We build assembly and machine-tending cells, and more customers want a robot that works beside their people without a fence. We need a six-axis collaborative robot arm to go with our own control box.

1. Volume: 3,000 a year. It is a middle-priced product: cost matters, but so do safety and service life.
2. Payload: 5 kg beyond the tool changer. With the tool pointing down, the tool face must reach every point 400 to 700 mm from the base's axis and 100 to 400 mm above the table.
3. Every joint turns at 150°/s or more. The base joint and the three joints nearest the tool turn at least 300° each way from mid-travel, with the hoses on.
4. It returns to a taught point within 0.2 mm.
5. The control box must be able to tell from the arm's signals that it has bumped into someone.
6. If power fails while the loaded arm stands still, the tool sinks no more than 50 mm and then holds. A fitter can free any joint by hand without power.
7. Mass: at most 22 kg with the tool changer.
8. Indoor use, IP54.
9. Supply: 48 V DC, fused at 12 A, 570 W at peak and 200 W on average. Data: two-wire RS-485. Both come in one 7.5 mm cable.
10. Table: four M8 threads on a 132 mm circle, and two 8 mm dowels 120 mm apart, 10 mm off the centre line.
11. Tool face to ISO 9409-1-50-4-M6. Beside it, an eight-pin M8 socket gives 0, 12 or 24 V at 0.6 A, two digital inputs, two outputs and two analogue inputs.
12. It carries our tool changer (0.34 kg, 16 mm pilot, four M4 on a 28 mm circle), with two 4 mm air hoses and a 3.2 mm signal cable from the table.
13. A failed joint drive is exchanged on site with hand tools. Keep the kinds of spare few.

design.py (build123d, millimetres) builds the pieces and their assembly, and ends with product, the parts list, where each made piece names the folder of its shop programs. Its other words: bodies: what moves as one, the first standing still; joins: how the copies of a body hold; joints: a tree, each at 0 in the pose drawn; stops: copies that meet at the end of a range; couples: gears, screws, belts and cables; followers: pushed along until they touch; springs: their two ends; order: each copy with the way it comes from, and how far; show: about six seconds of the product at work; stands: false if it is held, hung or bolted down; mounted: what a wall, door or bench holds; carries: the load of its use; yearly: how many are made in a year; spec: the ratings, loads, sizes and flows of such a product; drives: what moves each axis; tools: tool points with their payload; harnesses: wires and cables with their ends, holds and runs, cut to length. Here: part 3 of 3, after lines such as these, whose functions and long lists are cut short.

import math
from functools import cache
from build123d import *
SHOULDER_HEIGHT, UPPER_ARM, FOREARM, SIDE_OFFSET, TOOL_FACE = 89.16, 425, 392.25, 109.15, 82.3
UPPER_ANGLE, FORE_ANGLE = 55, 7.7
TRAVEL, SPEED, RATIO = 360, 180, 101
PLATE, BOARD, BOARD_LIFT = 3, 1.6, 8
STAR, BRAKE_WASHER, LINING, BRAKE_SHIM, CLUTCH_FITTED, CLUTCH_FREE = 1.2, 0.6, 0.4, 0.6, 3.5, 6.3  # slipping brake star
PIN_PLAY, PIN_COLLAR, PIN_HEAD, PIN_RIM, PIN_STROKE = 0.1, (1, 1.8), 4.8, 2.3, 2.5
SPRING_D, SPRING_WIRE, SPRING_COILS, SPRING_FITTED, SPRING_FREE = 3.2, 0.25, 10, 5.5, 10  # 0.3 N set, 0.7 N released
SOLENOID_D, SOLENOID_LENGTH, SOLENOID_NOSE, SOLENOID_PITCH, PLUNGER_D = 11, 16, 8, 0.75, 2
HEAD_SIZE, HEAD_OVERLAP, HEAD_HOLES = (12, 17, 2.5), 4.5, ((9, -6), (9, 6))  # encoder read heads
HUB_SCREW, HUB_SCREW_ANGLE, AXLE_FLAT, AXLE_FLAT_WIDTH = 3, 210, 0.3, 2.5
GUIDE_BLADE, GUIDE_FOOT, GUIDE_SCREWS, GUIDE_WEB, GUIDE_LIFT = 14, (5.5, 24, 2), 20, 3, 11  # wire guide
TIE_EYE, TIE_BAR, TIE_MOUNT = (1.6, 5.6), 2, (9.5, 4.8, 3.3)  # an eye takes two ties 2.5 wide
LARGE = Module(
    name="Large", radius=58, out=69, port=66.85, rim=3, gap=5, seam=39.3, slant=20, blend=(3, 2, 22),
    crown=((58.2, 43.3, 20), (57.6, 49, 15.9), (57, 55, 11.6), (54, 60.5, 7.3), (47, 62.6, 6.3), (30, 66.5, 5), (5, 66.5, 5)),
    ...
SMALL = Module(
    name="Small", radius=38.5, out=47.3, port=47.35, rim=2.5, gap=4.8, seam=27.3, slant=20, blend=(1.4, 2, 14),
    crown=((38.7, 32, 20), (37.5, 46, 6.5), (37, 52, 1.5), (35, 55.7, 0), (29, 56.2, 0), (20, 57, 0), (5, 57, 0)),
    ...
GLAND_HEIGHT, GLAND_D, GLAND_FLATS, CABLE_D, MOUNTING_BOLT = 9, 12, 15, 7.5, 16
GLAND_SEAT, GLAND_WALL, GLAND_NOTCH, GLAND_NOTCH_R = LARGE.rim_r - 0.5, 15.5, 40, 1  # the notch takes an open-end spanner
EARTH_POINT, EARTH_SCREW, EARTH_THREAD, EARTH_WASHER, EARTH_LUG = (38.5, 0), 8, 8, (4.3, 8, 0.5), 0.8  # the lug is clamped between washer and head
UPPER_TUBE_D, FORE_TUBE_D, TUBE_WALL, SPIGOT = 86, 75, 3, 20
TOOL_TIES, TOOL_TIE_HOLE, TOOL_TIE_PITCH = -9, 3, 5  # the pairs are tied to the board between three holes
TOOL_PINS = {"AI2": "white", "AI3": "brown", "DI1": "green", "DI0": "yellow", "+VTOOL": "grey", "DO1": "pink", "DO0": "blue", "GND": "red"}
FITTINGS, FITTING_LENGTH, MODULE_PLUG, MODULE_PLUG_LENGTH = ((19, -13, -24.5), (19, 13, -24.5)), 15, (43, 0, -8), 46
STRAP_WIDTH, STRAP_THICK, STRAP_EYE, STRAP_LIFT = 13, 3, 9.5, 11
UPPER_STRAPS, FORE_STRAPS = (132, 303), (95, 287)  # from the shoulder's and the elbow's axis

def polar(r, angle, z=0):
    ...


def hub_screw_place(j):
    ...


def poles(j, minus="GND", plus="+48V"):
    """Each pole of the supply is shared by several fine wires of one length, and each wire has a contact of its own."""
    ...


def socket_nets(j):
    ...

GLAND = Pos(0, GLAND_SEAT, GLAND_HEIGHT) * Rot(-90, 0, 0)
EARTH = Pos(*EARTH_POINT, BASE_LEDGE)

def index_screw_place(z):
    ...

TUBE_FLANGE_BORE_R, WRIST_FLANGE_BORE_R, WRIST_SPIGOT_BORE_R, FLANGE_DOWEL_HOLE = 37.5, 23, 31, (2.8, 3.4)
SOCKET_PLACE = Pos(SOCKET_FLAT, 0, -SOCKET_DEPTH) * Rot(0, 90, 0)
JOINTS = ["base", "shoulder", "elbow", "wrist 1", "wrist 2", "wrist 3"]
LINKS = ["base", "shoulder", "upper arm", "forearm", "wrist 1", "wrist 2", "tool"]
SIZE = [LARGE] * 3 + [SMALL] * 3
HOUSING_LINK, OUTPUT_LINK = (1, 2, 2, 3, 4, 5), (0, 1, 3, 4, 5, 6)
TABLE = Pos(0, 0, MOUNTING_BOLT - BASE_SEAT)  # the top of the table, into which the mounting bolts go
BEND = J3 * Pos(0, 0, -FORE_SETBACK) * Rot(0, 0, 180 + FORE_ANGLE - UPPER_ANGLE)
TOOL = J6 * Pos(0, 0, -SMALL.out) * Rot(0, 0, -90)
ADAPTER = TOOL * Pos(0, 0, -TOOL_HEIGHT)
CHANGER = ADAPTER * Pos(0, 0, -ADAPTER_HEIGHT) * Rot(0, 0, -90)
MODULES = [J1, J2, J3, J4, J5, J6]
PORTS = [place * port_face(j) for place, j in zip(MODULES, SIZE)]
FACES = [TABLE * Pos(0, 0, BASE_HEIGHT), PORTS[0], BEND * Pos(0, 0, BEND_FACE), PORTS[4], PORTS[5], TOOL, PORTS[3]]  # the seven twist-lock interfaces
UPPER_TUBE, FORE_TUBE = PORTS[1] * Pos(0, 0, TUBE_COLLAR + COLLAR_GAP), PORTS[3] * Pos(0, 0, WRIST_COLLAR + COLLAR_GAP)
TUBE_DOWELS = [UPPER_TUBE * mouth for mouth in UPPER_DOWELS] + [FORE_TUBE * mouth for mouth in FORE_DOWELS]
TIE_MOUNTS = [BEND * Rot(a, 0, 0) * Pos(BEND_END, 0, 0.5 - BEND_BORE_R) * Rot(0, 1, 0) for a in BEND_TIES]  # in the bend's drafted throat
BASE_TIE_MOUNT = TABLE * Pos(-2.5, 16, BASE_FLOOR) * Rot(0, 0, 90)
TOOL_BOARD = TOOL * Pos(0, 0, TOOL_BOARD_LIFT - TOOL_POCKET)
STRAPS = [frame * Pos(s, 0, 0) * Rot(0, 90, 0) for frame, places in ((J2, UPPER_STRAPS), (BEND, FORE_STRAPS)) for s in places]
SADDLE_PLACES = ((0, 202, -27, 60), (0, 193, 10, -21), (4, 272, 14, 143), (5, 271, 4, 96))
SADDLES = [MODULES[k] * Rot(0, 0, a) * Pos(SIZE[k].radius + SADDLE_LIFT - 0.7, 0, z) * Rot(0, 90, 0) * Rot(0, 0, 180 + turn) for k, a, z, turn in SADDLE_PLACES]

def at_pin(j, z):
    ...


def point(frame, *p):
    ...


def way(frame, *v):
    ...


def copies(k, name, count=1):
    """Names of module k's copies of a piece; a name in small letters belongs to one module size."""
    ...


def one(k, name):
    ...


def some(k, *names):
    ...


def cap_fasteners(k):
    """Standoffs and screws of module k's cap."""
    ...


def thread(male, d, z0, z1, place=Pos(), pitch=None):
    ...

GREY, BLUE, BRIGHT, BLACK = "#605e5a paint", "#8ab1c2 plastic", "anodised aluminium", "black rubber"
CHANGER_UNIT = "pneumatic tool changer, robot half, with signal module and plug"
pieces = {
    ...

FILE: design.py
    "Tool dowel": {"bought": "ISO2338 6x28"}, "Adapter screw": {"bought": "ISO4762 M6x16"}, "Changer screw": {"bought": "ISO4762 M4x16"},
    "Tool changer": {"bought": CHANGER_UNIT, "material": "aluminium", "finish": BRIGHT, "grams": 290,
                     "threads": [thread(False, 5, 0, -4.5, Pos(p) * Rot(0, 90, 0), 0.8) for p in FITTINGS]},
    "Changer guard": {"bought": CHANGER_UNIT, "material": "acetal (POM)", "finish": "black plastic", "grams": 35},
    "Signal plug": {"bought": CHANGER_UNIT, "material": "PA6", "finish": "#b9b6a8 plastic", "grams": 15},
    "Air fitting": {"bought": "push-in fitting M5 for 4 mm hose", "material": "brass", "finish": "nickel", "threads": [thread(True, 5, 0, -4, pitch=0.8)]},
    "Hose saddle": {"bought": "hose saddle with bonding foot, for a 10 mm bundle", "material": "rubber CR", "finish": BLACK},
    "Upper strap": {"bought": f"hose clip strap with buckle, for a {UPPER_TUBE_D} mm tube", "material": "TPE", "finish": BLACK},
    "Forearm strap": {"bought": f"hose clip strap with buckle, for a {FORE_TUBE_D} mm tube", "material": "TPE", "finish": BLACK}}


def interface_screws(k):
    return copies(k, "joint screw", len((LARGE if k < 3 else SMALL).screw_angles)) + copies(k, "guide screw")


bodies = {link: [] for link in LINKS}
bodies["base"] += ["Base plate-1", "Cable gland-1", "Earth washer-1", "Earth screw-1", "Tie mount-3", *copies(0, "Mounting bolt", 4)]
bodies["upper arm"] += ["Upper tube-1", *copies(0, "Tube flange", 2), *copies(0, "Tube screw", 24), *copies(0, "Upper strap", 2)]
bodies["forearm"] += ["Elbow bend-1", "Forearm tube-1", "Wrist flange-1", *copies(0, "Index screw", 2), *copies(0, "Forearm strap", 2),
                      *copies(0, "Tie mount", 2), *interface_screws(6), *some(6, "slide ring", "flat ring")]
bodies["tool"] += [*some(0, "Tool flange", "Tool socket", "Socket cap", "Tool board", "Tool adapter", "Tool dowel", "Tool changer", "Changer guard", "Signal plug"),
                   *copies(0, "Tool board spacer", 2), *copies(0, "Tool board screw", 2), *copies(0, "Adapter screw", 4),
                   *copies(0, "Changer screw", 4), *copies(0, "Air fitting", 2)]
joins = [["Tube flange-1", "Upper tube-1", "glue"], ["Tube flange-2", "Upper tube-1", "glue"], ["Elbow bend-1", "Forearm tube-1", "glue"],
         ["Wrist flange-1", "Forearm tube-1", "glue"], ["Tool dowel-1", "Tool flange-1", "press"], ["Tie mount-3", "Base plate-1", "glue"],
         *[[mount, "Elbow bend-1", "glue"] for mount in copies(0, "Tie mount", 2)],
         *[[f"{limb} strap-{n}", f"{limb} tube-1", "clamp"] for limb in ("Upper", "Forearm") for n in (1, 2)]]
for n, host in enumerate(("Large housing-2", "Large housing-3", "Upper tube-1", "Upper tube-1", "Forearm tube-1", "Forearm tube-1"), 1):
    bodies["upper arm" if n < 5 else "forearm"].append(f"Link dowel-{n}")
    joins.append([f"Link dowel-{n}", host, "press"])
for n, (k, *_) in enumerate(SADDLE_PLACES, 1):
    bodies[LINKS[HOUSING_LINK[k]]].append(f"Hose saddle-{n}")
    joins.append([f"Hose saddle-{n}", one(k, "housing"), "glue"])

# There are no hard stops: the program must keep the elbow from folding the wrist into the shoulder. The encoders read one turn; the
# controller stores which, and has it confirmed if a joint was moved without power. The wrists count about the way out of their output flanges.
AS_DRAWN, SENSE = (0, UPPER_ANGLE - 180, FORE_ANGLE - UPPER_ANGLE, -90 - FORE_ANGLE, 90, 0), (1, 1, 1, -1, -1, -1)
joints = [{"name": name, "type": "hinge", "on": LINKS[k], "moves": LINKS[k + 1], "at": point(MODULES[k], 0, 0, SIZE[k].race_top - SIZE[k].race / 2),
           "axis": way(MODULES[k], 0, 0, SENSE[k]), "range": [-TRAVEL - AS_DRAWN[k], TRAVEL - AS_DRAWN[k]]} for k, name in enumerate(JOINTS)]
couples, drives, stops, springs, followers = [], [], [], [], []
for k, (name, j, frame) in enumerate(zip(JOINTS, SIZE, MODULES)):
    case, axis = LINKS[HOUSING_LINK[k]], way(frame, 0, 0, 1)
    motor, star, brake, push = (f"{name} {body}" for body in ("rotor", "brake star", "brake pin", "solenoid"))
    inner, outer = copies(k, "shaft bearing inner", 2), copies(k, "shaft bearing outer", 2)
    bodies[case] += [*some(k, "housing", "gasket", "cap", "flexspline", "outer race", "gear seal", "stator", "plate", "axle bearing outer", "thermal pad",
                           "drive board", "grommet", "wire guide", "Brake spring", "Brake solenoid", "Motor encoder head", "Joint encoder head"),
                     outer[1], *copies(k, "gear screw", j.gear_screws), *copies(k, "Head screw", 4), *copies(k, "Board standoff", 3),
                     *copies(k, "Board screw", 3), *copies(k, "Wire guide screw", 2), *sum(cap_fasteners(k), [])]
    bodies[LINKS[OUTPUT_LINK[k]]] += [*some(k, "inner race", "circular spline", "output flange", "hollow axle", "slide ring", "flat ring", "axle bearing inner",
                                            "encoder hub", "Hub screw", "joint encoder ring", "wave washer", "bearing O-ring", "Grease plug"),
                                      outer[0], *copies(k, "flange screw", j.flange_screws), *interface_screws(k)]
    linings, washers = copies(k, "brake lining", 2), copies(k, "brake washer", 2)
    bodies[motor] = [*some(k, "motor shaft", "wave generator", "rotor", "brake shim", "clutch spring", "circlip", "motor encoder disc"), *inner, *linings, *washers]
    bodies[star], bodies[brake], bodies[push] = some(k, "brake star"), some(k, "brake pin"), some(k, "Solenoid plunger")
    if j.release:
        bodies[case] += some(k, "Cap plug")
        joins.append([*some(k, "Cap plug", "cap"), "press"])
    joins += [[*some(k, a, b), how] for a, b, how in (
        ("stator", "housing", "glue"), ("rotor", "motor shaft", "glue"), ("wave generator", "motor shaft", "press"),
        ("motor encoder disc", "motor shaft", "press"), ("hollow axle", "output flange", "glue"), ("axle bearing outer", "plate", "glue"),
        ("axle bearing inner", "hollow axle", "press"), ("joint encoder ring", "encoder hub", "glue"), ("gasket", "housing", "glue"), ("thermal pad", "plate", "glue"))]
    # The rear outer ring is bonded with retaining compound and locates the shaft; the front one floats in its O-ring.
    joins += [*[[race, one(k, "motor shaft"), "press"] for race in inner], [outer[1], one(k, "housing"), "glue"], *[[*pair, "glue"] for pair in zip(linings, washers)]]
    joints += [{"name": motor, "type": "hinge", "on": case, "moves": motor, "at": point(frame, 0, 0, j.rear_bearing), "axis": axis},
               # The linings take the star along by friction; it slips when the pin catches it at speed.
               {"name": star, "type": "hinge", "on": motor, "moves": star, "at": point(frame, 0, 0, j.star + STAR / 2), "axis": axis, "holds_by": [linings[0], one(k, "brake star")]},
               *[{"name": body, "type": "slide", "on": case, "moves": body, "at": point(frame, *at_pin(j, z)), "axis": axis, "range": [0, PIN_STROKE]}
                 for body, z in ((push, j.plate_top), (brake, j.stator_top - j.pin_shank / 2))]]
    # The powered solenoid holds the pin below the star, as drawn; without power the spring lifts both.
    followers.append({"joint": brake, "between": some(k, "brake pin", "Solenoid plunger"), "toward": 1})
    couples.append({"follows": motor, "drive": name, "ratio": SENSE[k] * RATIO if k > 1 else -RATIO, "between": some(k, "wave generator", "flexspline" if k < 2 else "circular spline"), "unit": True})
    # Rated is what the gear bears on average, peak is the controller's limit. Shut in and uncooled, at 16 kPa in its air gap,
    # the large motor gives 1.47 Nm for good, which is 115 Nm at the joint after the gear's losses.
    drives.append({"joint": name, "by": some(k, "stator", "rotor"), "rated": j.rated, "peak": j.peak, "speed": SPEED, "brake": True})
    stops += [{"joint": brake, "at": 0, "between": some(k, "brake pin", "housing")}, {"joint": push, "at": PIN_STROKE, "between": some(k, "Solenoid plunger", "Brake solenoid")}]
    springs.append({"copy": one(k, "Brake spring"), "from": [case, point(frame, *at_pin(j, j.stator_top - j.pin_shank - SPRING_FITTED))],
                    "to": [brake, point(frame, *at_pin(j, j.stator_top - j.pin_shank))]})


# ---------------------------------------------------------------- order of assembly
def put(names, frame=None, travel=0):
    """A step along the frame's z; a negative travel comes from below."""
    step = {"put": [names] if isinstance(names, str) else names}
    return {**step, "from": way(frame, 0, 0, math.copysign(1, travel)), "travel": abs(travel)} if travel else step


def group(name, steps, frame, travel):
    return [{"group": name, "steps": steps}, put(f"@{name}", frame, travel)]


def module_steps(k):
    j, frame, name = SIZE[k], MODULES[k], JOINTS[k]
    front, rear = (list(pair) for pair in zip(copies(k, "shaft bearing inner", 2), copies(k, "shaft bearing outer", 2)))
    linings, washers, screws = copies(k, "brake lining", 2), copies(k, "brake washer", 2), copies(k, "Head screw", 4)
    above, below = (lambda names: put(names, frame, 100)), (lambda names: put(names, frame, -130))
    return [
        put(one(k, "housing")), above(one(k, "stator")),
        # Both bearings are pressed on by their inner rings while the shaft lies open. The gear's two bolted faces get flange sealant.
        *group(f"{name} gear", [put(some(k, "flexspline", "outer race", "inner race", "gear seal", "circular spline", "wave generator")),
                                above(one(k, "motor shaft")), above(rear), below(front)], frame, -130),
        below(copies(k, "gear screw", j.gear_screws)),
        *[above(piece) for piece in some(k, "rotor", "brake shim", "clutch spring")],
        *group(f"{name} lower lining", [put(washers[0]), above(linings[0])], frame, 100), above(one(k, "brake star")),
        *group(f"{name} upper lining", [put(washers[1]), below(linings[1])], frame, 100), above(one(k, "circlip")),
        # The disc is pressed on while the output side is still open, with the shaft's front end standing on an anvil.
        above(one(k, "motor encoder disc")),
        *group(f"{name} output", [put(one(k, "output flange")), above(one(k, "wave washer")), above(one(k, "bearing O-ring")), below(one(k, "hollow axle"))], frame, -130),
        below(copies(k, "flange screw", j.flange_screws)), below(one(k, "Grease plug")),
        above(one(k, "Brake spring")), above(one(k, "brake pin")),
        *group(f"{name} plate", [put(one(k, "plate")), below(some(k, "axle bearing inner", "axle bearing outer")), below(one(k, "Motor encoder head")),
                                 below(screws[:2]), above(one(k, "Joint encoder head")), above(screws[2:]), above(copies(k, "Board standoff", 3)),
                                 above(some(k, "Brake solenoid", "Solenoid plunger"))], frame, 100),
        above(cap_fasteners(k)[0]),
        *group(f"{name} encoder", [put(one(k, "encoder hub")), below(one(k, "joint encoder ring"))], frame, 100),
        put(one(k, "Hub screw"), frame * Rot(0, 0, HUB_SCREW_ANGLE) * hub_screw_place(j), 60),
        above(one(k, "thermal pad")), above(one(k, "drive board")), above(copies(k, "Board screw", 3)), above(one(k, "grommet")),
        above(one(k, "wire guide")), above(copies(k, "Wire guide screw", 2))]


def twist_on(name, steps, k, side):
    """The screw heads pass the keyholes of interface k and the group is twisted home; then the two rings close the gap."""
    j, face = LARGE if k < 3 else SMALL, FACES[k]
    build, step = group(name, steps, face, 40 * side)
    return [build, {**step, "turn": {"at": point(face, 0, 0, 0), "axis": way(face, 0, 0, 1), "angle": -side * j.twist}},
            *[{"put": [name], "in_place": "opened"} for name in some(k, "slide ring", "flat ring")]]  # the flat ring is stretched over the housing


def start_screws(k):
    return put(interface_screws(k), FACES[k], 20)


def tube_screws(n):
    """They come in from both sides of the tube, between its two flanges."""
    face, names = PORTS[n + 1], copies(n, "Tube screw", 12)
    return [{"put": half, "path": [way(face, 0, 0, 20), way(face, 0, side * 80, 0)]} for half, side in ((names[:6], 1), (names[6:], -1))]


def dowels(*numbers):
    return [put(f"Link dowel-{n}", [*PORTS[1:3], *TUBE_DOWELS][n - 1], 15) for n in numbers]


def close_cap(k):
    plug = some(k, "Cap plug") if SIZE[k].release else []
    return [put(names, MODULES[k], 50) for names in (one(k, "gasket"), one(k, "cap"), cap_fasteners(k)[1], *plug)]

# Screws inside the modules, guide screws and index screws go in with thread locker. Cap screws get 0.12 Nm over the drag of their patch, which the PP bears for good.
# Joint screws get 3.0 Nm (small: 1.3 Nm), so that their faces hold 290 Nm (84 Nm), well over what the brake lets through.
# The earth screw gets 1.2 Nm. The tubes are dowelled while their glue is wet, and cure in a fixture that holds the end faces square.
# The gland's body, and then its cap nut on the cable, get 5 Nm with an open-end spanner before the base plate is bolted down.
order = [
    put("Base plate-1"), put("Tie mount-3", TABLE, 30), put("Earth washer-1", TABLE, 30),
    put("Cable gland-1", GLAND, 30), put("Earth screw-1", TABLE, 30), put(copies(0, "Mounting bolt", 4), TABLE, 40), start_screws(0),
    *twist_on("base module", module_steps(0), 0, 1), start_screws(1),
    *twist_on("shoulder module", module_steps(1), 1, 1),
    *dowels(1), *group("upper tube", [put("Upper tube-1"), put("Tube flange-1", PORTS[1], -40), put("Tube flange-2", PORTS[2], -40), *dowels(3, 4)], PORTS[1], 30),
    *tube_screws(0),
    *group("elbow module", [*module_steps(2), *dowels(2)], PORTS[2], -30), *tube_screws(1),
    *twist_on("forearm tube", [put("Elbow bend-1"), put(copies(0, "Tie mount", 2), FORE_TUBE, -40), put("Forearm tube-1", FORE_TUBE, -40),
                               put("Wrist flange-1", FORE_TUBE, -40), *dowels(5, 6),
                               put("Index screw-1", BEND * Rot(0, 90, 0), 15), put("Index screw-2", FORE_TUBE * index_screw_place(0), 15), start_screws(2)], 2, -1),
    *twist_on("wrist 1 module", [*module_steps(3), start_screws(6)], 6, -1),
    *twist_on("wrist 2 module", [*module_steps(4), start_screws(3)], 3, -1),
    *twist_on("wrist 3 module", [*module_steps(5), start_screws(4)], 4, -1),
    *twist_on("tool flange", [put("Tool flange-1"), put("Tool dowel-1", TOOL, -20), put(copies(0, "Tool board spacer", 2), TOOL, 30), put("Tool board-1", TOOL, 30),
                              put(copies(0, "Tool board screw", 2), TOOL, 40), put("Tool socket-1", TOOL * SOCKET_PLACE, 20), start_screws(5)], 5, -1),
    *[step for k in range(6) for step in close_cap(k)],
    put("Socket cap-1", TOOL * SOCKET_PLACE, 15), put("Tool adapter-1", TOOL, -30), put(copies(0, "Adapter screw", 4), TOOL, -40),
    put(some(0, "Tool changer", "Changer guard", "Signal plug"), TOOL, -30), put(copies(0, "Changer screw", 4), TOOL, -70),
    put(copies(0, "Air fitting", 2), CHANGER * Rot(0, 90, 0), 40),
    {"put": copies(0, "Upper strap", 2) + copies(0, "Forearm strap", 2), "in_place": "wound"},  # buckled
    *[put(f"Hose saddle-{n}", frame, 20) for n, frame in enumerate(SADDLES, 1)]]

# ---------------------------------------------------------------- wiring but for the hoses
# Rails: 48 V, fused at 12 A in the control box, which plans all moves within 570 W (one large joint at its full rating takes 480 W). It runs in
#   AWG16 (12 A) through the robot cable, and in four AWG24 a pole (14 A) from the base's splices from board to board to the elbow; behind that
#   board's 5 A fuse F1 it goes on in two AWG26 a pole (5.3 A).
#   Each drive board makes 12 V 0.6 A (gate drivers, brake) and 3.3 V 0.2 A (controllers, encoders) in step-down converters; the tool board,
#   fused at 1 A, gives the M8 socket 0, 12 or 24 V at 0.6 A.
# Each joint: motor on the three half bridges Q1 to Q6 by J5 (two leads a phase on the large motors), motor encoder by J6, joint encoder by J7,
#   brake solenoid on Q7 by J8 (12 V for 0.1 s to push the pin, then half duty to hold it); RS-485 from board to board (black and white pair).
#   A second controller checks encoders, currents and brake, reports on the bus by itself, and cuts the 12 V of gate drivers and brake with Q8.
# Twist: the wires lie loose in the axles and are tied with each joint at the middle of its travel. A full turn either way, on only the 119 (small: 93)
#   that lie along the axis, makes 3030 (3890) degrees a metre; AWG24 bears 3440, AWG26 3950.
# The stop button is on the teach pendant: the drives slow the arm, the control box cuts the 48 V, and the springs set all brake pins.
CABLE_TAIL, HOSE_D, LEAD_OFFSET, TAPE_LIFT = 55, 4, 3.3, 2
SUPPLY_AMPS = (12, 12, 12, 4.4, 3.1, 1.8, 0.4)  # the most that goes into each board
# Free lengths: from a socket to its unit or its tie, across each joint from hold to hold, and in the two tubes
LEAD_LENGTHS = {LARGE: {"J1": 36, "J2": 37, "J3": 37, "J4": 39, "J5": 75, "J6": 49, "J7": 50, "J8": 34, "J9": 39},
                SMALL: {"J1": 23, "J2": 25, "J3": 33, "J4": 33, "J5": 68, "J6": 35, "J7": 36, "J8": 34}}
ACROSS = (162, 171, 238, 138, 138, 115)
INTO_UPPER_TUBE, IN_UPPER_TUBE, IN_FOREARM, INTO_WRIST, ON_TOOL_BOARD = 58, 260, 283, 45, 25
TO_EARTH, TO_SPLICES, TO_BASE_TIE, FROM_BASE_TIE = 60, 14, 12, 137
LAY = (0, -90, 65, 90, 45, -45)  # the angle by which the two pairs are laid round each other in each axle
KEYED = {"keyed": "like sockets of a board carry the same nets, so either will do"}
THREADED = {**KEYED, "fitted_in_place": True}
harnesses = []


def place(frame, at, along=(0, 0, 1), key="along"):
    return {"at": point(frame, *at), key: way(frame, *along)}


def socket(k, ref, after, **more):
    return {"board": one(k, "drive board") if k < 6 else "Tool board-1", "ref": ref, "after": after, **more}


def round_the_board(j, angle, z, ref, rise):
    """Out to the wall, up beside the board, and over to a socket."""
    (x, y, _), top, edge = j.sockets[ref], j.board + BOARD + rise, polar(j.wire_r, angle)
    bow = ((edge[0] + x) / 2, (edge[1] + y) / 2, top + math.dist(edge[:2], (x, y)) / 2)
    start, low = (1.8, z - 0.6 * j.phase_leads) if ref == "J5" else (2.5, z)  # the motor's leads pass under the brake star
    return [polar(j.wire_r - start, angle, low), polar(j.wire_r + 1, angle, low + 5.5), polar(j.wire_r, angle, top), bow]


def leads(k, unit, ref, r, angle, z, rise, size, colours, amps):
    """The wires that a unit of module k comes with; they leave it outward, or without a rise upward."""
    j, frame = SIZE[k], MODULES[k]
    points, out = (round_the_board(j, angle, z, ref, rise), polar(1, angle)) if rise else ([], (0, 0, 1))
    harnesses.append({
        "name": f"{JOINTS[k]} {unit} leads".capitalize(), "after": one(k, unit),
        "ends": {"unit": {"on": one(k, unit), "by": "lead", **place(frame, polar(r, angle, z), out, "out")}, "plug": socket(k, ref, one(k, "grommet"))},
        "runs": [{"via": ["unit", LEAD_LENGTHS[j][ref], *[point(frame, *p) for p in points], "plug"], "dressed": bool(points)}],
        "wires": [[net, f"unit.{n}", f"plug.{n}", f"{size} {colour}", amps] for n, (net, colour) in enumerate(zip(socket_nets(j)[ref], colours), 1)]})


def pair_of(pair, k):
    """Size, colours, amps of each wire and half the thickness of the bundle that feeds board k. All are fine-stranded for torsion."""
    if pair == "bus":
        return "AWG26 PTFE flex", ("white", "black"), 0.05, 0.9
    j = LARGE if k < 3 else SMALL
    return f"AWG{j.pole_awg} PTFE flex", poles(j, "black", "red"), SUPPLY_AMPS[k] / j.pole_wires, 1.7 if k < 3 else 1.2


def tied(k, ref, side, after):
    """The tie on module k's wire guide that holds the pair of a socket, and the pair's way from the plug to that tie."""
    j = SIZE[k]
    (x, y, _), r = j.sockets[ref], j.tie_r * (ref in ("J2", "J4"))
    tie = {"tie": one(k, "wire guide"), "after": after, **place(MODULES[k], (r, side, j.ties - math.copysign(TIE_EYE[1] / 4, side)))}
    return tie, [LEAD_LENGTHS[j][ref], point(MODULES[k], (x + r) / 2, (y + side) / 2, j.ties + (16 if j is LARGE else 10))]


def through_axle(k, side):
    return [point(MODULES[k], *polar(0.7 * side, angle, z)) for angle, z in ((90, SIZE[k].plate), (90 + LAY[k], SIZE[k].hub_end + 8))]


def through_port(k, side, level=0):
    j = SIZE[k]
    return [point(MODULES[k], *p) for p in ([(j.radius + 4, side, level)] if level else [(j.tie_r, side, j.plate), (j.radius - 3, side, 4.5)])]


def tape(copy, *where):
    return {"by": "tape", "on": copy, **place(*where)}


def supply(k, pair, axle, port, hand):
    """One pair from board k - 1 to board k, tied on both sides of the joint that it crosses; its second housing goes on after threading."""
    size, colours, amps, half = pair_of(pair, k)
    step, side = f"@{JOINTS[k]} module" if k < 6 else "@tool flange", hand * (GUIDE_WEB / 2 + half)
    laid = {2: "Tube flange-2", 3: "Index screw-2", 6: "Tool socket-1"}.get(k, step)
    source, sink = port if k < 3 else "J9" if (k, pair) == (3, "power") else axle, axle if k in (1, 6) else port
    holds = {}
    holds["tie 1"], start = tied(k - 1, source, side, step)
    if k < 6:
        holds["tie 2"], end = tied(k, sink, side, step)
    else:
        holds["tie 2"] = {"tie": "Tool board-1", **place(TOOL_BOARD, (TOOL_TIES, hand * TOOL_TIE_PITCH / 2, BOARD + half), (1, 0, 0))}
        end = [ON_TOOL_BOARD, point(TOOL_BOARD, 2 * TOOL_TIES, hand * 8, BOARD + 2.5)]
    if k == 1:
        via = [ACROSS[1], *through_port(0, side), *through_axle(1, side)[::-1]]
    elif k == 2:
        holds |= {f"tape {n}": tape(f"Tube flange-{n}", PORTS[n], (TAPE_LIFT - TUBE_FLANGE_BORE_R, y, SPIGOT)) for n, y in ((1, side), (2, -side))}
        via = [INTO_UPPER_TUBE, *through_port(1, side, 24), "tape 1", IN_UPPER_TUBE, "tape 2", INTO_UPPER_TUBE, *through_port(2, side, 24)]
    elif k == 3:
        holds["mount"] = {"tie": f"Tie mount-{1 + (hand > 0)}", **place(TIE_MOUNTS[hand > 0], (0, 0, TIE_MOUNT[2] + half), (1, 0, 0))}
        holds["tape"] = tape("Wrist flange-1", PORTS[3], (TAPE_LIFT - WRIST_FLANGE_BORE_R, side, 5))
        via = [ACROSS[2], *through_axle(2, side), point(BEND, 14, side, -12), "mount", IN_FOREARM, "tape", INTO_WRIST, *through_port(3, side, 17)]
    else:
        via = [ACROSS[k - 1], *through_axle(k - 1, side), *(through_port(k, side)[::-1] if k < 6 else [])]
    nets = [a if a == b else f"{a}>{b}" for a, b in zip(socket_nets(SIZE[k - 1])[source], socket_nets(LARGE if k < 3 else SMALL)[sink])]
    route = ["out", *start, "tie 1", *via, "tie 2", *end, "in"]
    runs = [{"via": route, **COVERS[pair]}]
    if pair == "power" and k in (2, 3):  # in the tubes, where they do not twist, the wires are bundled
        n = route.index(IN_UPPER_TUBE if k == 2 else IN_FOREARM)
        runs = [route[:n], {"via": route[n - 1:n + 2], "cover": "ties"}, route[n + 1:]]
    harnesses.append({"name": f"{[*JOINTS, 'tool'][k]} {pair}".capitalize(), "after": laid, "holds": holds,
                      "ends": {"out": socket(k - 1, source, step, **THREADED), "in": socket(k, sink, step if k < 6 else laid, **KEYED)},
                      "runs": runs, "wires": [[net, f"out.{n}", f"in.{n}", f"{size} {colour}", amps] for n, (net, colour) in enumerate(zip(nets, colours), 1)]})


PAIRS, COVERS = (("power", "J1", "J2", -1), ("bus", "J3", "J4", 1)), {"power": {}, "bus": {"cover": "twisted"}}
for k, j in enumerate(SIZE):
    colours, head = ("red", "black", "yellow", "blue", "orange", "green", "brown", "white"), HEAD_SIZE[0] - HEAD_OVERLAP
    leads(k, "stator", "J5", j.stator_r - 2.5, j.motor_leads, j.stator_top + 1.8, 15, "AWG22 silicone", sorted(["blue", "red", "yellow"] * j.phase_leads), 4 if j is LARGE else 2)
    leads(k, "Motor encoder head", "J6", j.disc_r + head, j.motor_head, j.plate - HEAD_SIZE[2] / 2, 4, "AWG32 PTFE", colours, 0.03)
    leads(k, "Joint encoder head", "J7", j.ring_r + head, j.joint_head, j.plate_top + HEAD_SIZE[2] / 2, 7, "AWG28 PTFE", colours, 0.03)
    # Long enough whichever way the solenoid stops on its thread.
    leads(k, "Brake solenoid", "J8", j.pin_r - LEAD_OFFSET, j.pin_angle, j.plate_top + SOLENOID_LENGTH, 0, "AWG26 silicone", ("red", "blue"), 0.19)
    for pair in PAIRS:
        supply(k + 1, *pair)

# The earth core's lug is screwed down on a serrated washer, which bites into the base; the gland's spring bears on the bared screen.
# Each 48 V core is crimped to its four fine wires in a sleeved parallel splice, which the tie behind it keeps free of the twist.
BASE_TIE = BASE_TIE_MOUNT * Pos(0, 0, TIE_MOUNT[2] + pair_of("power", 0)[3])
robot_cable = {
    "name": "Robot cable", "after": "Cable gland-1",
    "ends": {"box": {"by": "open", **place(TABLE * GLAND, (0, 0, 7 + CABLE_TAIL), (0, 0, -1), "out")}, "jacket": {"by": "strip", **place(TABLE * GLAND, (0, 0, -GLAND_WALL))},
             "earth": {"on": "Earth screw-1", "by": "ring M4", **place(TABLE * EARTH, (0, 0, EARTH_WASHER[2]), (-1, 0, 0), "out"), "row": [0, 0, 1]},
             "splices": {"by": "splice", **place(BASE_TIE, (TO_BASE_TIE, 0, 0), (1, 0, 0))}},
    "holds": {"gland": {"by": "Cable gland-1", **place(TABLE * GLAND, (0, 0, 7))},
              "base tie": {"tie": "Tie mount-3", **place(BASE_TIE, (0, 0, 0), (1, 0, 0))}},
    "runs": [["box", CABLE_TAIL, "gland", 7 + GLAND_WALL, "jacket"], ["jacket", TO_EARTH, "earth"], ["jacket", TO_SPLICES, "splices"], ["splices", TO_BASE_TIE, "base tie"]],
    "cables": [{"kind": "3x1.3+(2x0.14) screened cable", "d": CABLE_D, "from": "box", "to": "jacket",
                "cores": [["GND", "1", "1", "black AWG16", SUPPLY_AMPS[0]], ["+48V", "2", "2", "red AWG16", SUPPLY_AMPS[0]],
                          ["BUS_A", "3", "3", "white AWG26", 0.05], ["BUS_B", "4", "4", "black AWG26", 0.05], ["PE", "5", "5", "green-yellow AWG16", 0]]}],
    "wires": [["GND", "jacket.1", "splices.1", "AWG16 PTFE flex black", SUPPLY_AMPS[0]], ["+48V", "jacket.2", "splices.2", "AWG16 PTFE flex red", SUPPLY_AMPS[0]],
              ["PE", "jacket.5", "earth.1", "AWG16 PTFE flex green-yellow"]]}
FEEDS = {"GND": "splices.1", "+48V": "splices.2", "BUS_A": "jacket.3", "BUS_B": "jacket.4"}
for start, (pair, ref, _, hand) in zip((["base tie", FROM_BASE_TIE], ["jacket", ACROSS[0]]), PAIRS):
    size, colours, amps, half = pair_of(pair, 0)
    side = hand * (GUIDE_WEB / 2 + half)
    robot_cable["ends"][pair] = socket(0, ref, "@base module", **THREADED)
    robot_cable["holds"][f"{pair} tie"], end = tied(0, ref, side, "@base module")
    robot_cable["runs"].append({"via": [*start, *through_axle(0, side)[::-1], f"{pair} tie", *end, pair], **COVERS[pair]})
    robot_cable["wires"] += [[net, FEEDS[net], f"{pair}.{n}", f"{size} {colour}", amps] for n, (net, colour) in enumerate(zip(socket_nets(LARGE)[ref], colours), 1)]
harnesses.append(robot_cable)
harnesses.append({
    "name": "Tool socket leads", "after": "Tool socket-1",
    "ends": {"socket": {"on": "Tool socket-1", "by": "lead", **place(TOOL * SOCKET_PLACE, (0, 0, -6), (0, 0, -1), "out")},
             "plug": socket(6, "J2", "Tool socket-1", fitted_in_place=True)},
    "runs": [["socket", 19, "plug"]],
    "wires": [[net, f"socket.{n}", f"plug.{n}", f"AWG28 PTFE {colour}", 0.6 if net in ("+VTOOL", "GND") else 0.1] for n, (net, colour) in enumerate(TOOL_PINS.items(), 1)]})

# Two air hoses and a signal cable serve the tool changer. They come up through the table and cross each joint in a wrapped loop
HOSE_START, HOSE_FORK = ((-36, 78, -5), (0.15, 0.15, 1)), ((848, -106, 377), (0.85, 0.3, 0.45))
THROUGH_STRAPS = [(-0.5, 0, 1), (0.15, 0.3, 1), (-0.1, 0.05, 1), (0.8, 0, 1)]
LOOPS = [("valve", 525, [(-40, 110, 70), (-85, 155, 100), (-150, 175, 90), (-195, 145, 50), (-175, 85, 20), (-110, 50, 20)], "saddle 1"),
         ("saddle 1", 46, [], "saddle 2"),
         ("saddle 2", 625, [(-71, 65, 158), (-153, 56, 155), (-201, 7, 109), (-175, -62, 73), (-103, -102, 90), (-37, -112, 142)], "strap 1"),
         ("strap 2", 450, [(122, -116, 440), (106, -74, 498), (127, -11, 527), (191, 21, 513), (261, 7, 495)], "strap 3"),
         ("strap 4", 480, [(551, 41, 520), (568, 101, 495), (619, 136, 491), (656, 96, 516), (630, 38, 535), (594, -30, 538)], "saddle 3"),
         ("saddle 3", 565, [(660, -108, 540), (688, -50, 538), (742, 20, 532), (738, 84, 514), (680, 68, 492), (662, -20, 484)], "saddle 4"),
         ("saddle 4", 475, [(768, -40, 487), (812, 0, 478), (864, 30, 470), (918, 26, 452), (940, -18, 422), (912, -67, 398)], "fork")]
harnesses.append({
    "name": "Air hoses",
    "ends": {"valve": {"by": "open", **place(TABLE, *HOSE_START, "out")},
             "signal": {"on": "Signal plug-1", "by": "mould", **place(CHANGER * Pos(MODULE_PLUG), (MODULE_PLUG_LENGTH, 0, 0), (1, 0, 0), "out")},
             **{f"port {n}": {"on": f"Air fitting-{n}", "by": "fitting", **place(CHANGER, (x + FITTING_LENGTH, y, z), (1, 0, 0), "out")} for n, (x, y, z) in enumerate(FITTINGS, 1)}},
    "holds": {"fork": place(TABLE, *HOSE_FORK), **{f"saddle {n}": {"by": f"Hose saddle-{n}", **place(frame, (0, 0, 0), (1, 0, 0))} for n, frame in enumerate(SADDLES, 1)},
              **{f"strap {n + 1}": {"by": f"{'Upper' if n < 2 else 'Forearm'} strap-{n % 2 + 1}",
                                    **place(frame, (0, (UPPER_TUBE_D if n < 2 else FORE_TUBE_D) / 2 + STRAP_LIFT, 0), THROUGH_STRAPS[n])} for n, frame in enumerate(STRAPS)}},
    "runs": [*[{"via": [start, length, *[point(TABLE, *p) for p in loop], end], "cover": "white spiral"} for start, length, loop, end in LOOPS],
             ["strap 1", UPPER_STRAPS[1] - UPPER_STRAPS[0] + 3, "strap 2"], ["strap 3", FORE_STRAPS[1] - FORE_STRAPS[0] + 4, "strap 4"],
             ["fork", 92, "port 1"], ["fork", 91, "port 2"], ["fork", 33, "signal"]],
    "cables": [*[{"kind": "PU hose", "d": HOSE_D, "colour": "blue", "from": "valve", "to": f"port {n}"} for n in (1, 2)],
               {"kind": "sensor robot cable", "d": 3.2, "colour": "grey", "from": "valve", "to": "signal", "amps": 0.5}]})


def reach(base, distance, height, tilt=0, spin=0):
    """Joint moves that put wrist 1 at a distance and height, with the tool pointing down."""
    span = math.hypot(distance, height - SHOULDER_HEIGHT)
    aim = math.degrees(math.atan2(height - SHOULDER_HEIGHT, distance))
    upper = aim + math.degrees(math.acos((UPPER_ARM**2 + span**2 - FOREARM**2) / (2 * UPPER_ARM * span))) - UPPER_ANGLE
    fore = aim - math.degrees(math.acos((FOREARM**2 + span**2 - UPPER_ARM**2) / (2 * FOREARM * span))) - FORE_ANGLE
    return {name: round(angle, 1) for name, angle in zip(JOINTS, (base, upper, fore - upper, -fore, tilt, spin))}


product = {
    "name": "Six-axis collaborative robot arm (UR5, CB series)",
    "yearly": 3000,
    "pieces": pieces, "bodies": bodies, "joins": joins, "joints": joints, "couples": couples, "drives": drives, "stops": stops, "springs": springs,
    "followers": followers, "harnesses": harnesses, "order": order,
    "tools": [{"on": "Tool flange-1", "at": point(ADAPTER, 0, 0, 0), "payload_kg": 5}],
    "show": [{"move": reach(15, 600, 300), "seconds": 1}, {"move": reach(0, 430, 620, 40, 90), "seconds": 1.2},
             {"move": reach(-60, 450, 520, 0, -60), "seconds": 1.2}, {"move": reach(-60, 520, 220, 0, -60), "seconds": 1},
             {"move": dict.fromkeys(JOINTS, 0), "seconds": 1.5},
             *[{"move": {f"{name} solenoid": stroke for name in JOINTS}, "seconds": 0.2} for stroke in (PIN_STROKE, 0)]],
    "stands": False, "mounted": ["Base plate-1", *copies(0, "Mounting bolt", 4)],
    "carries": [{"on": ["Tool flange-1"], "newtons": 49}],
    # 18.4 kg of arm; adapter, tool changer and straps are estimated at 0.7 kg.
    "spec": {"grams": 19100, "volts": 48, "watts": 200, "ip": 54, "mates": [["Tool flange-1", "PCD 50"], ["Base plate-1", "PCD 132"]]},
}
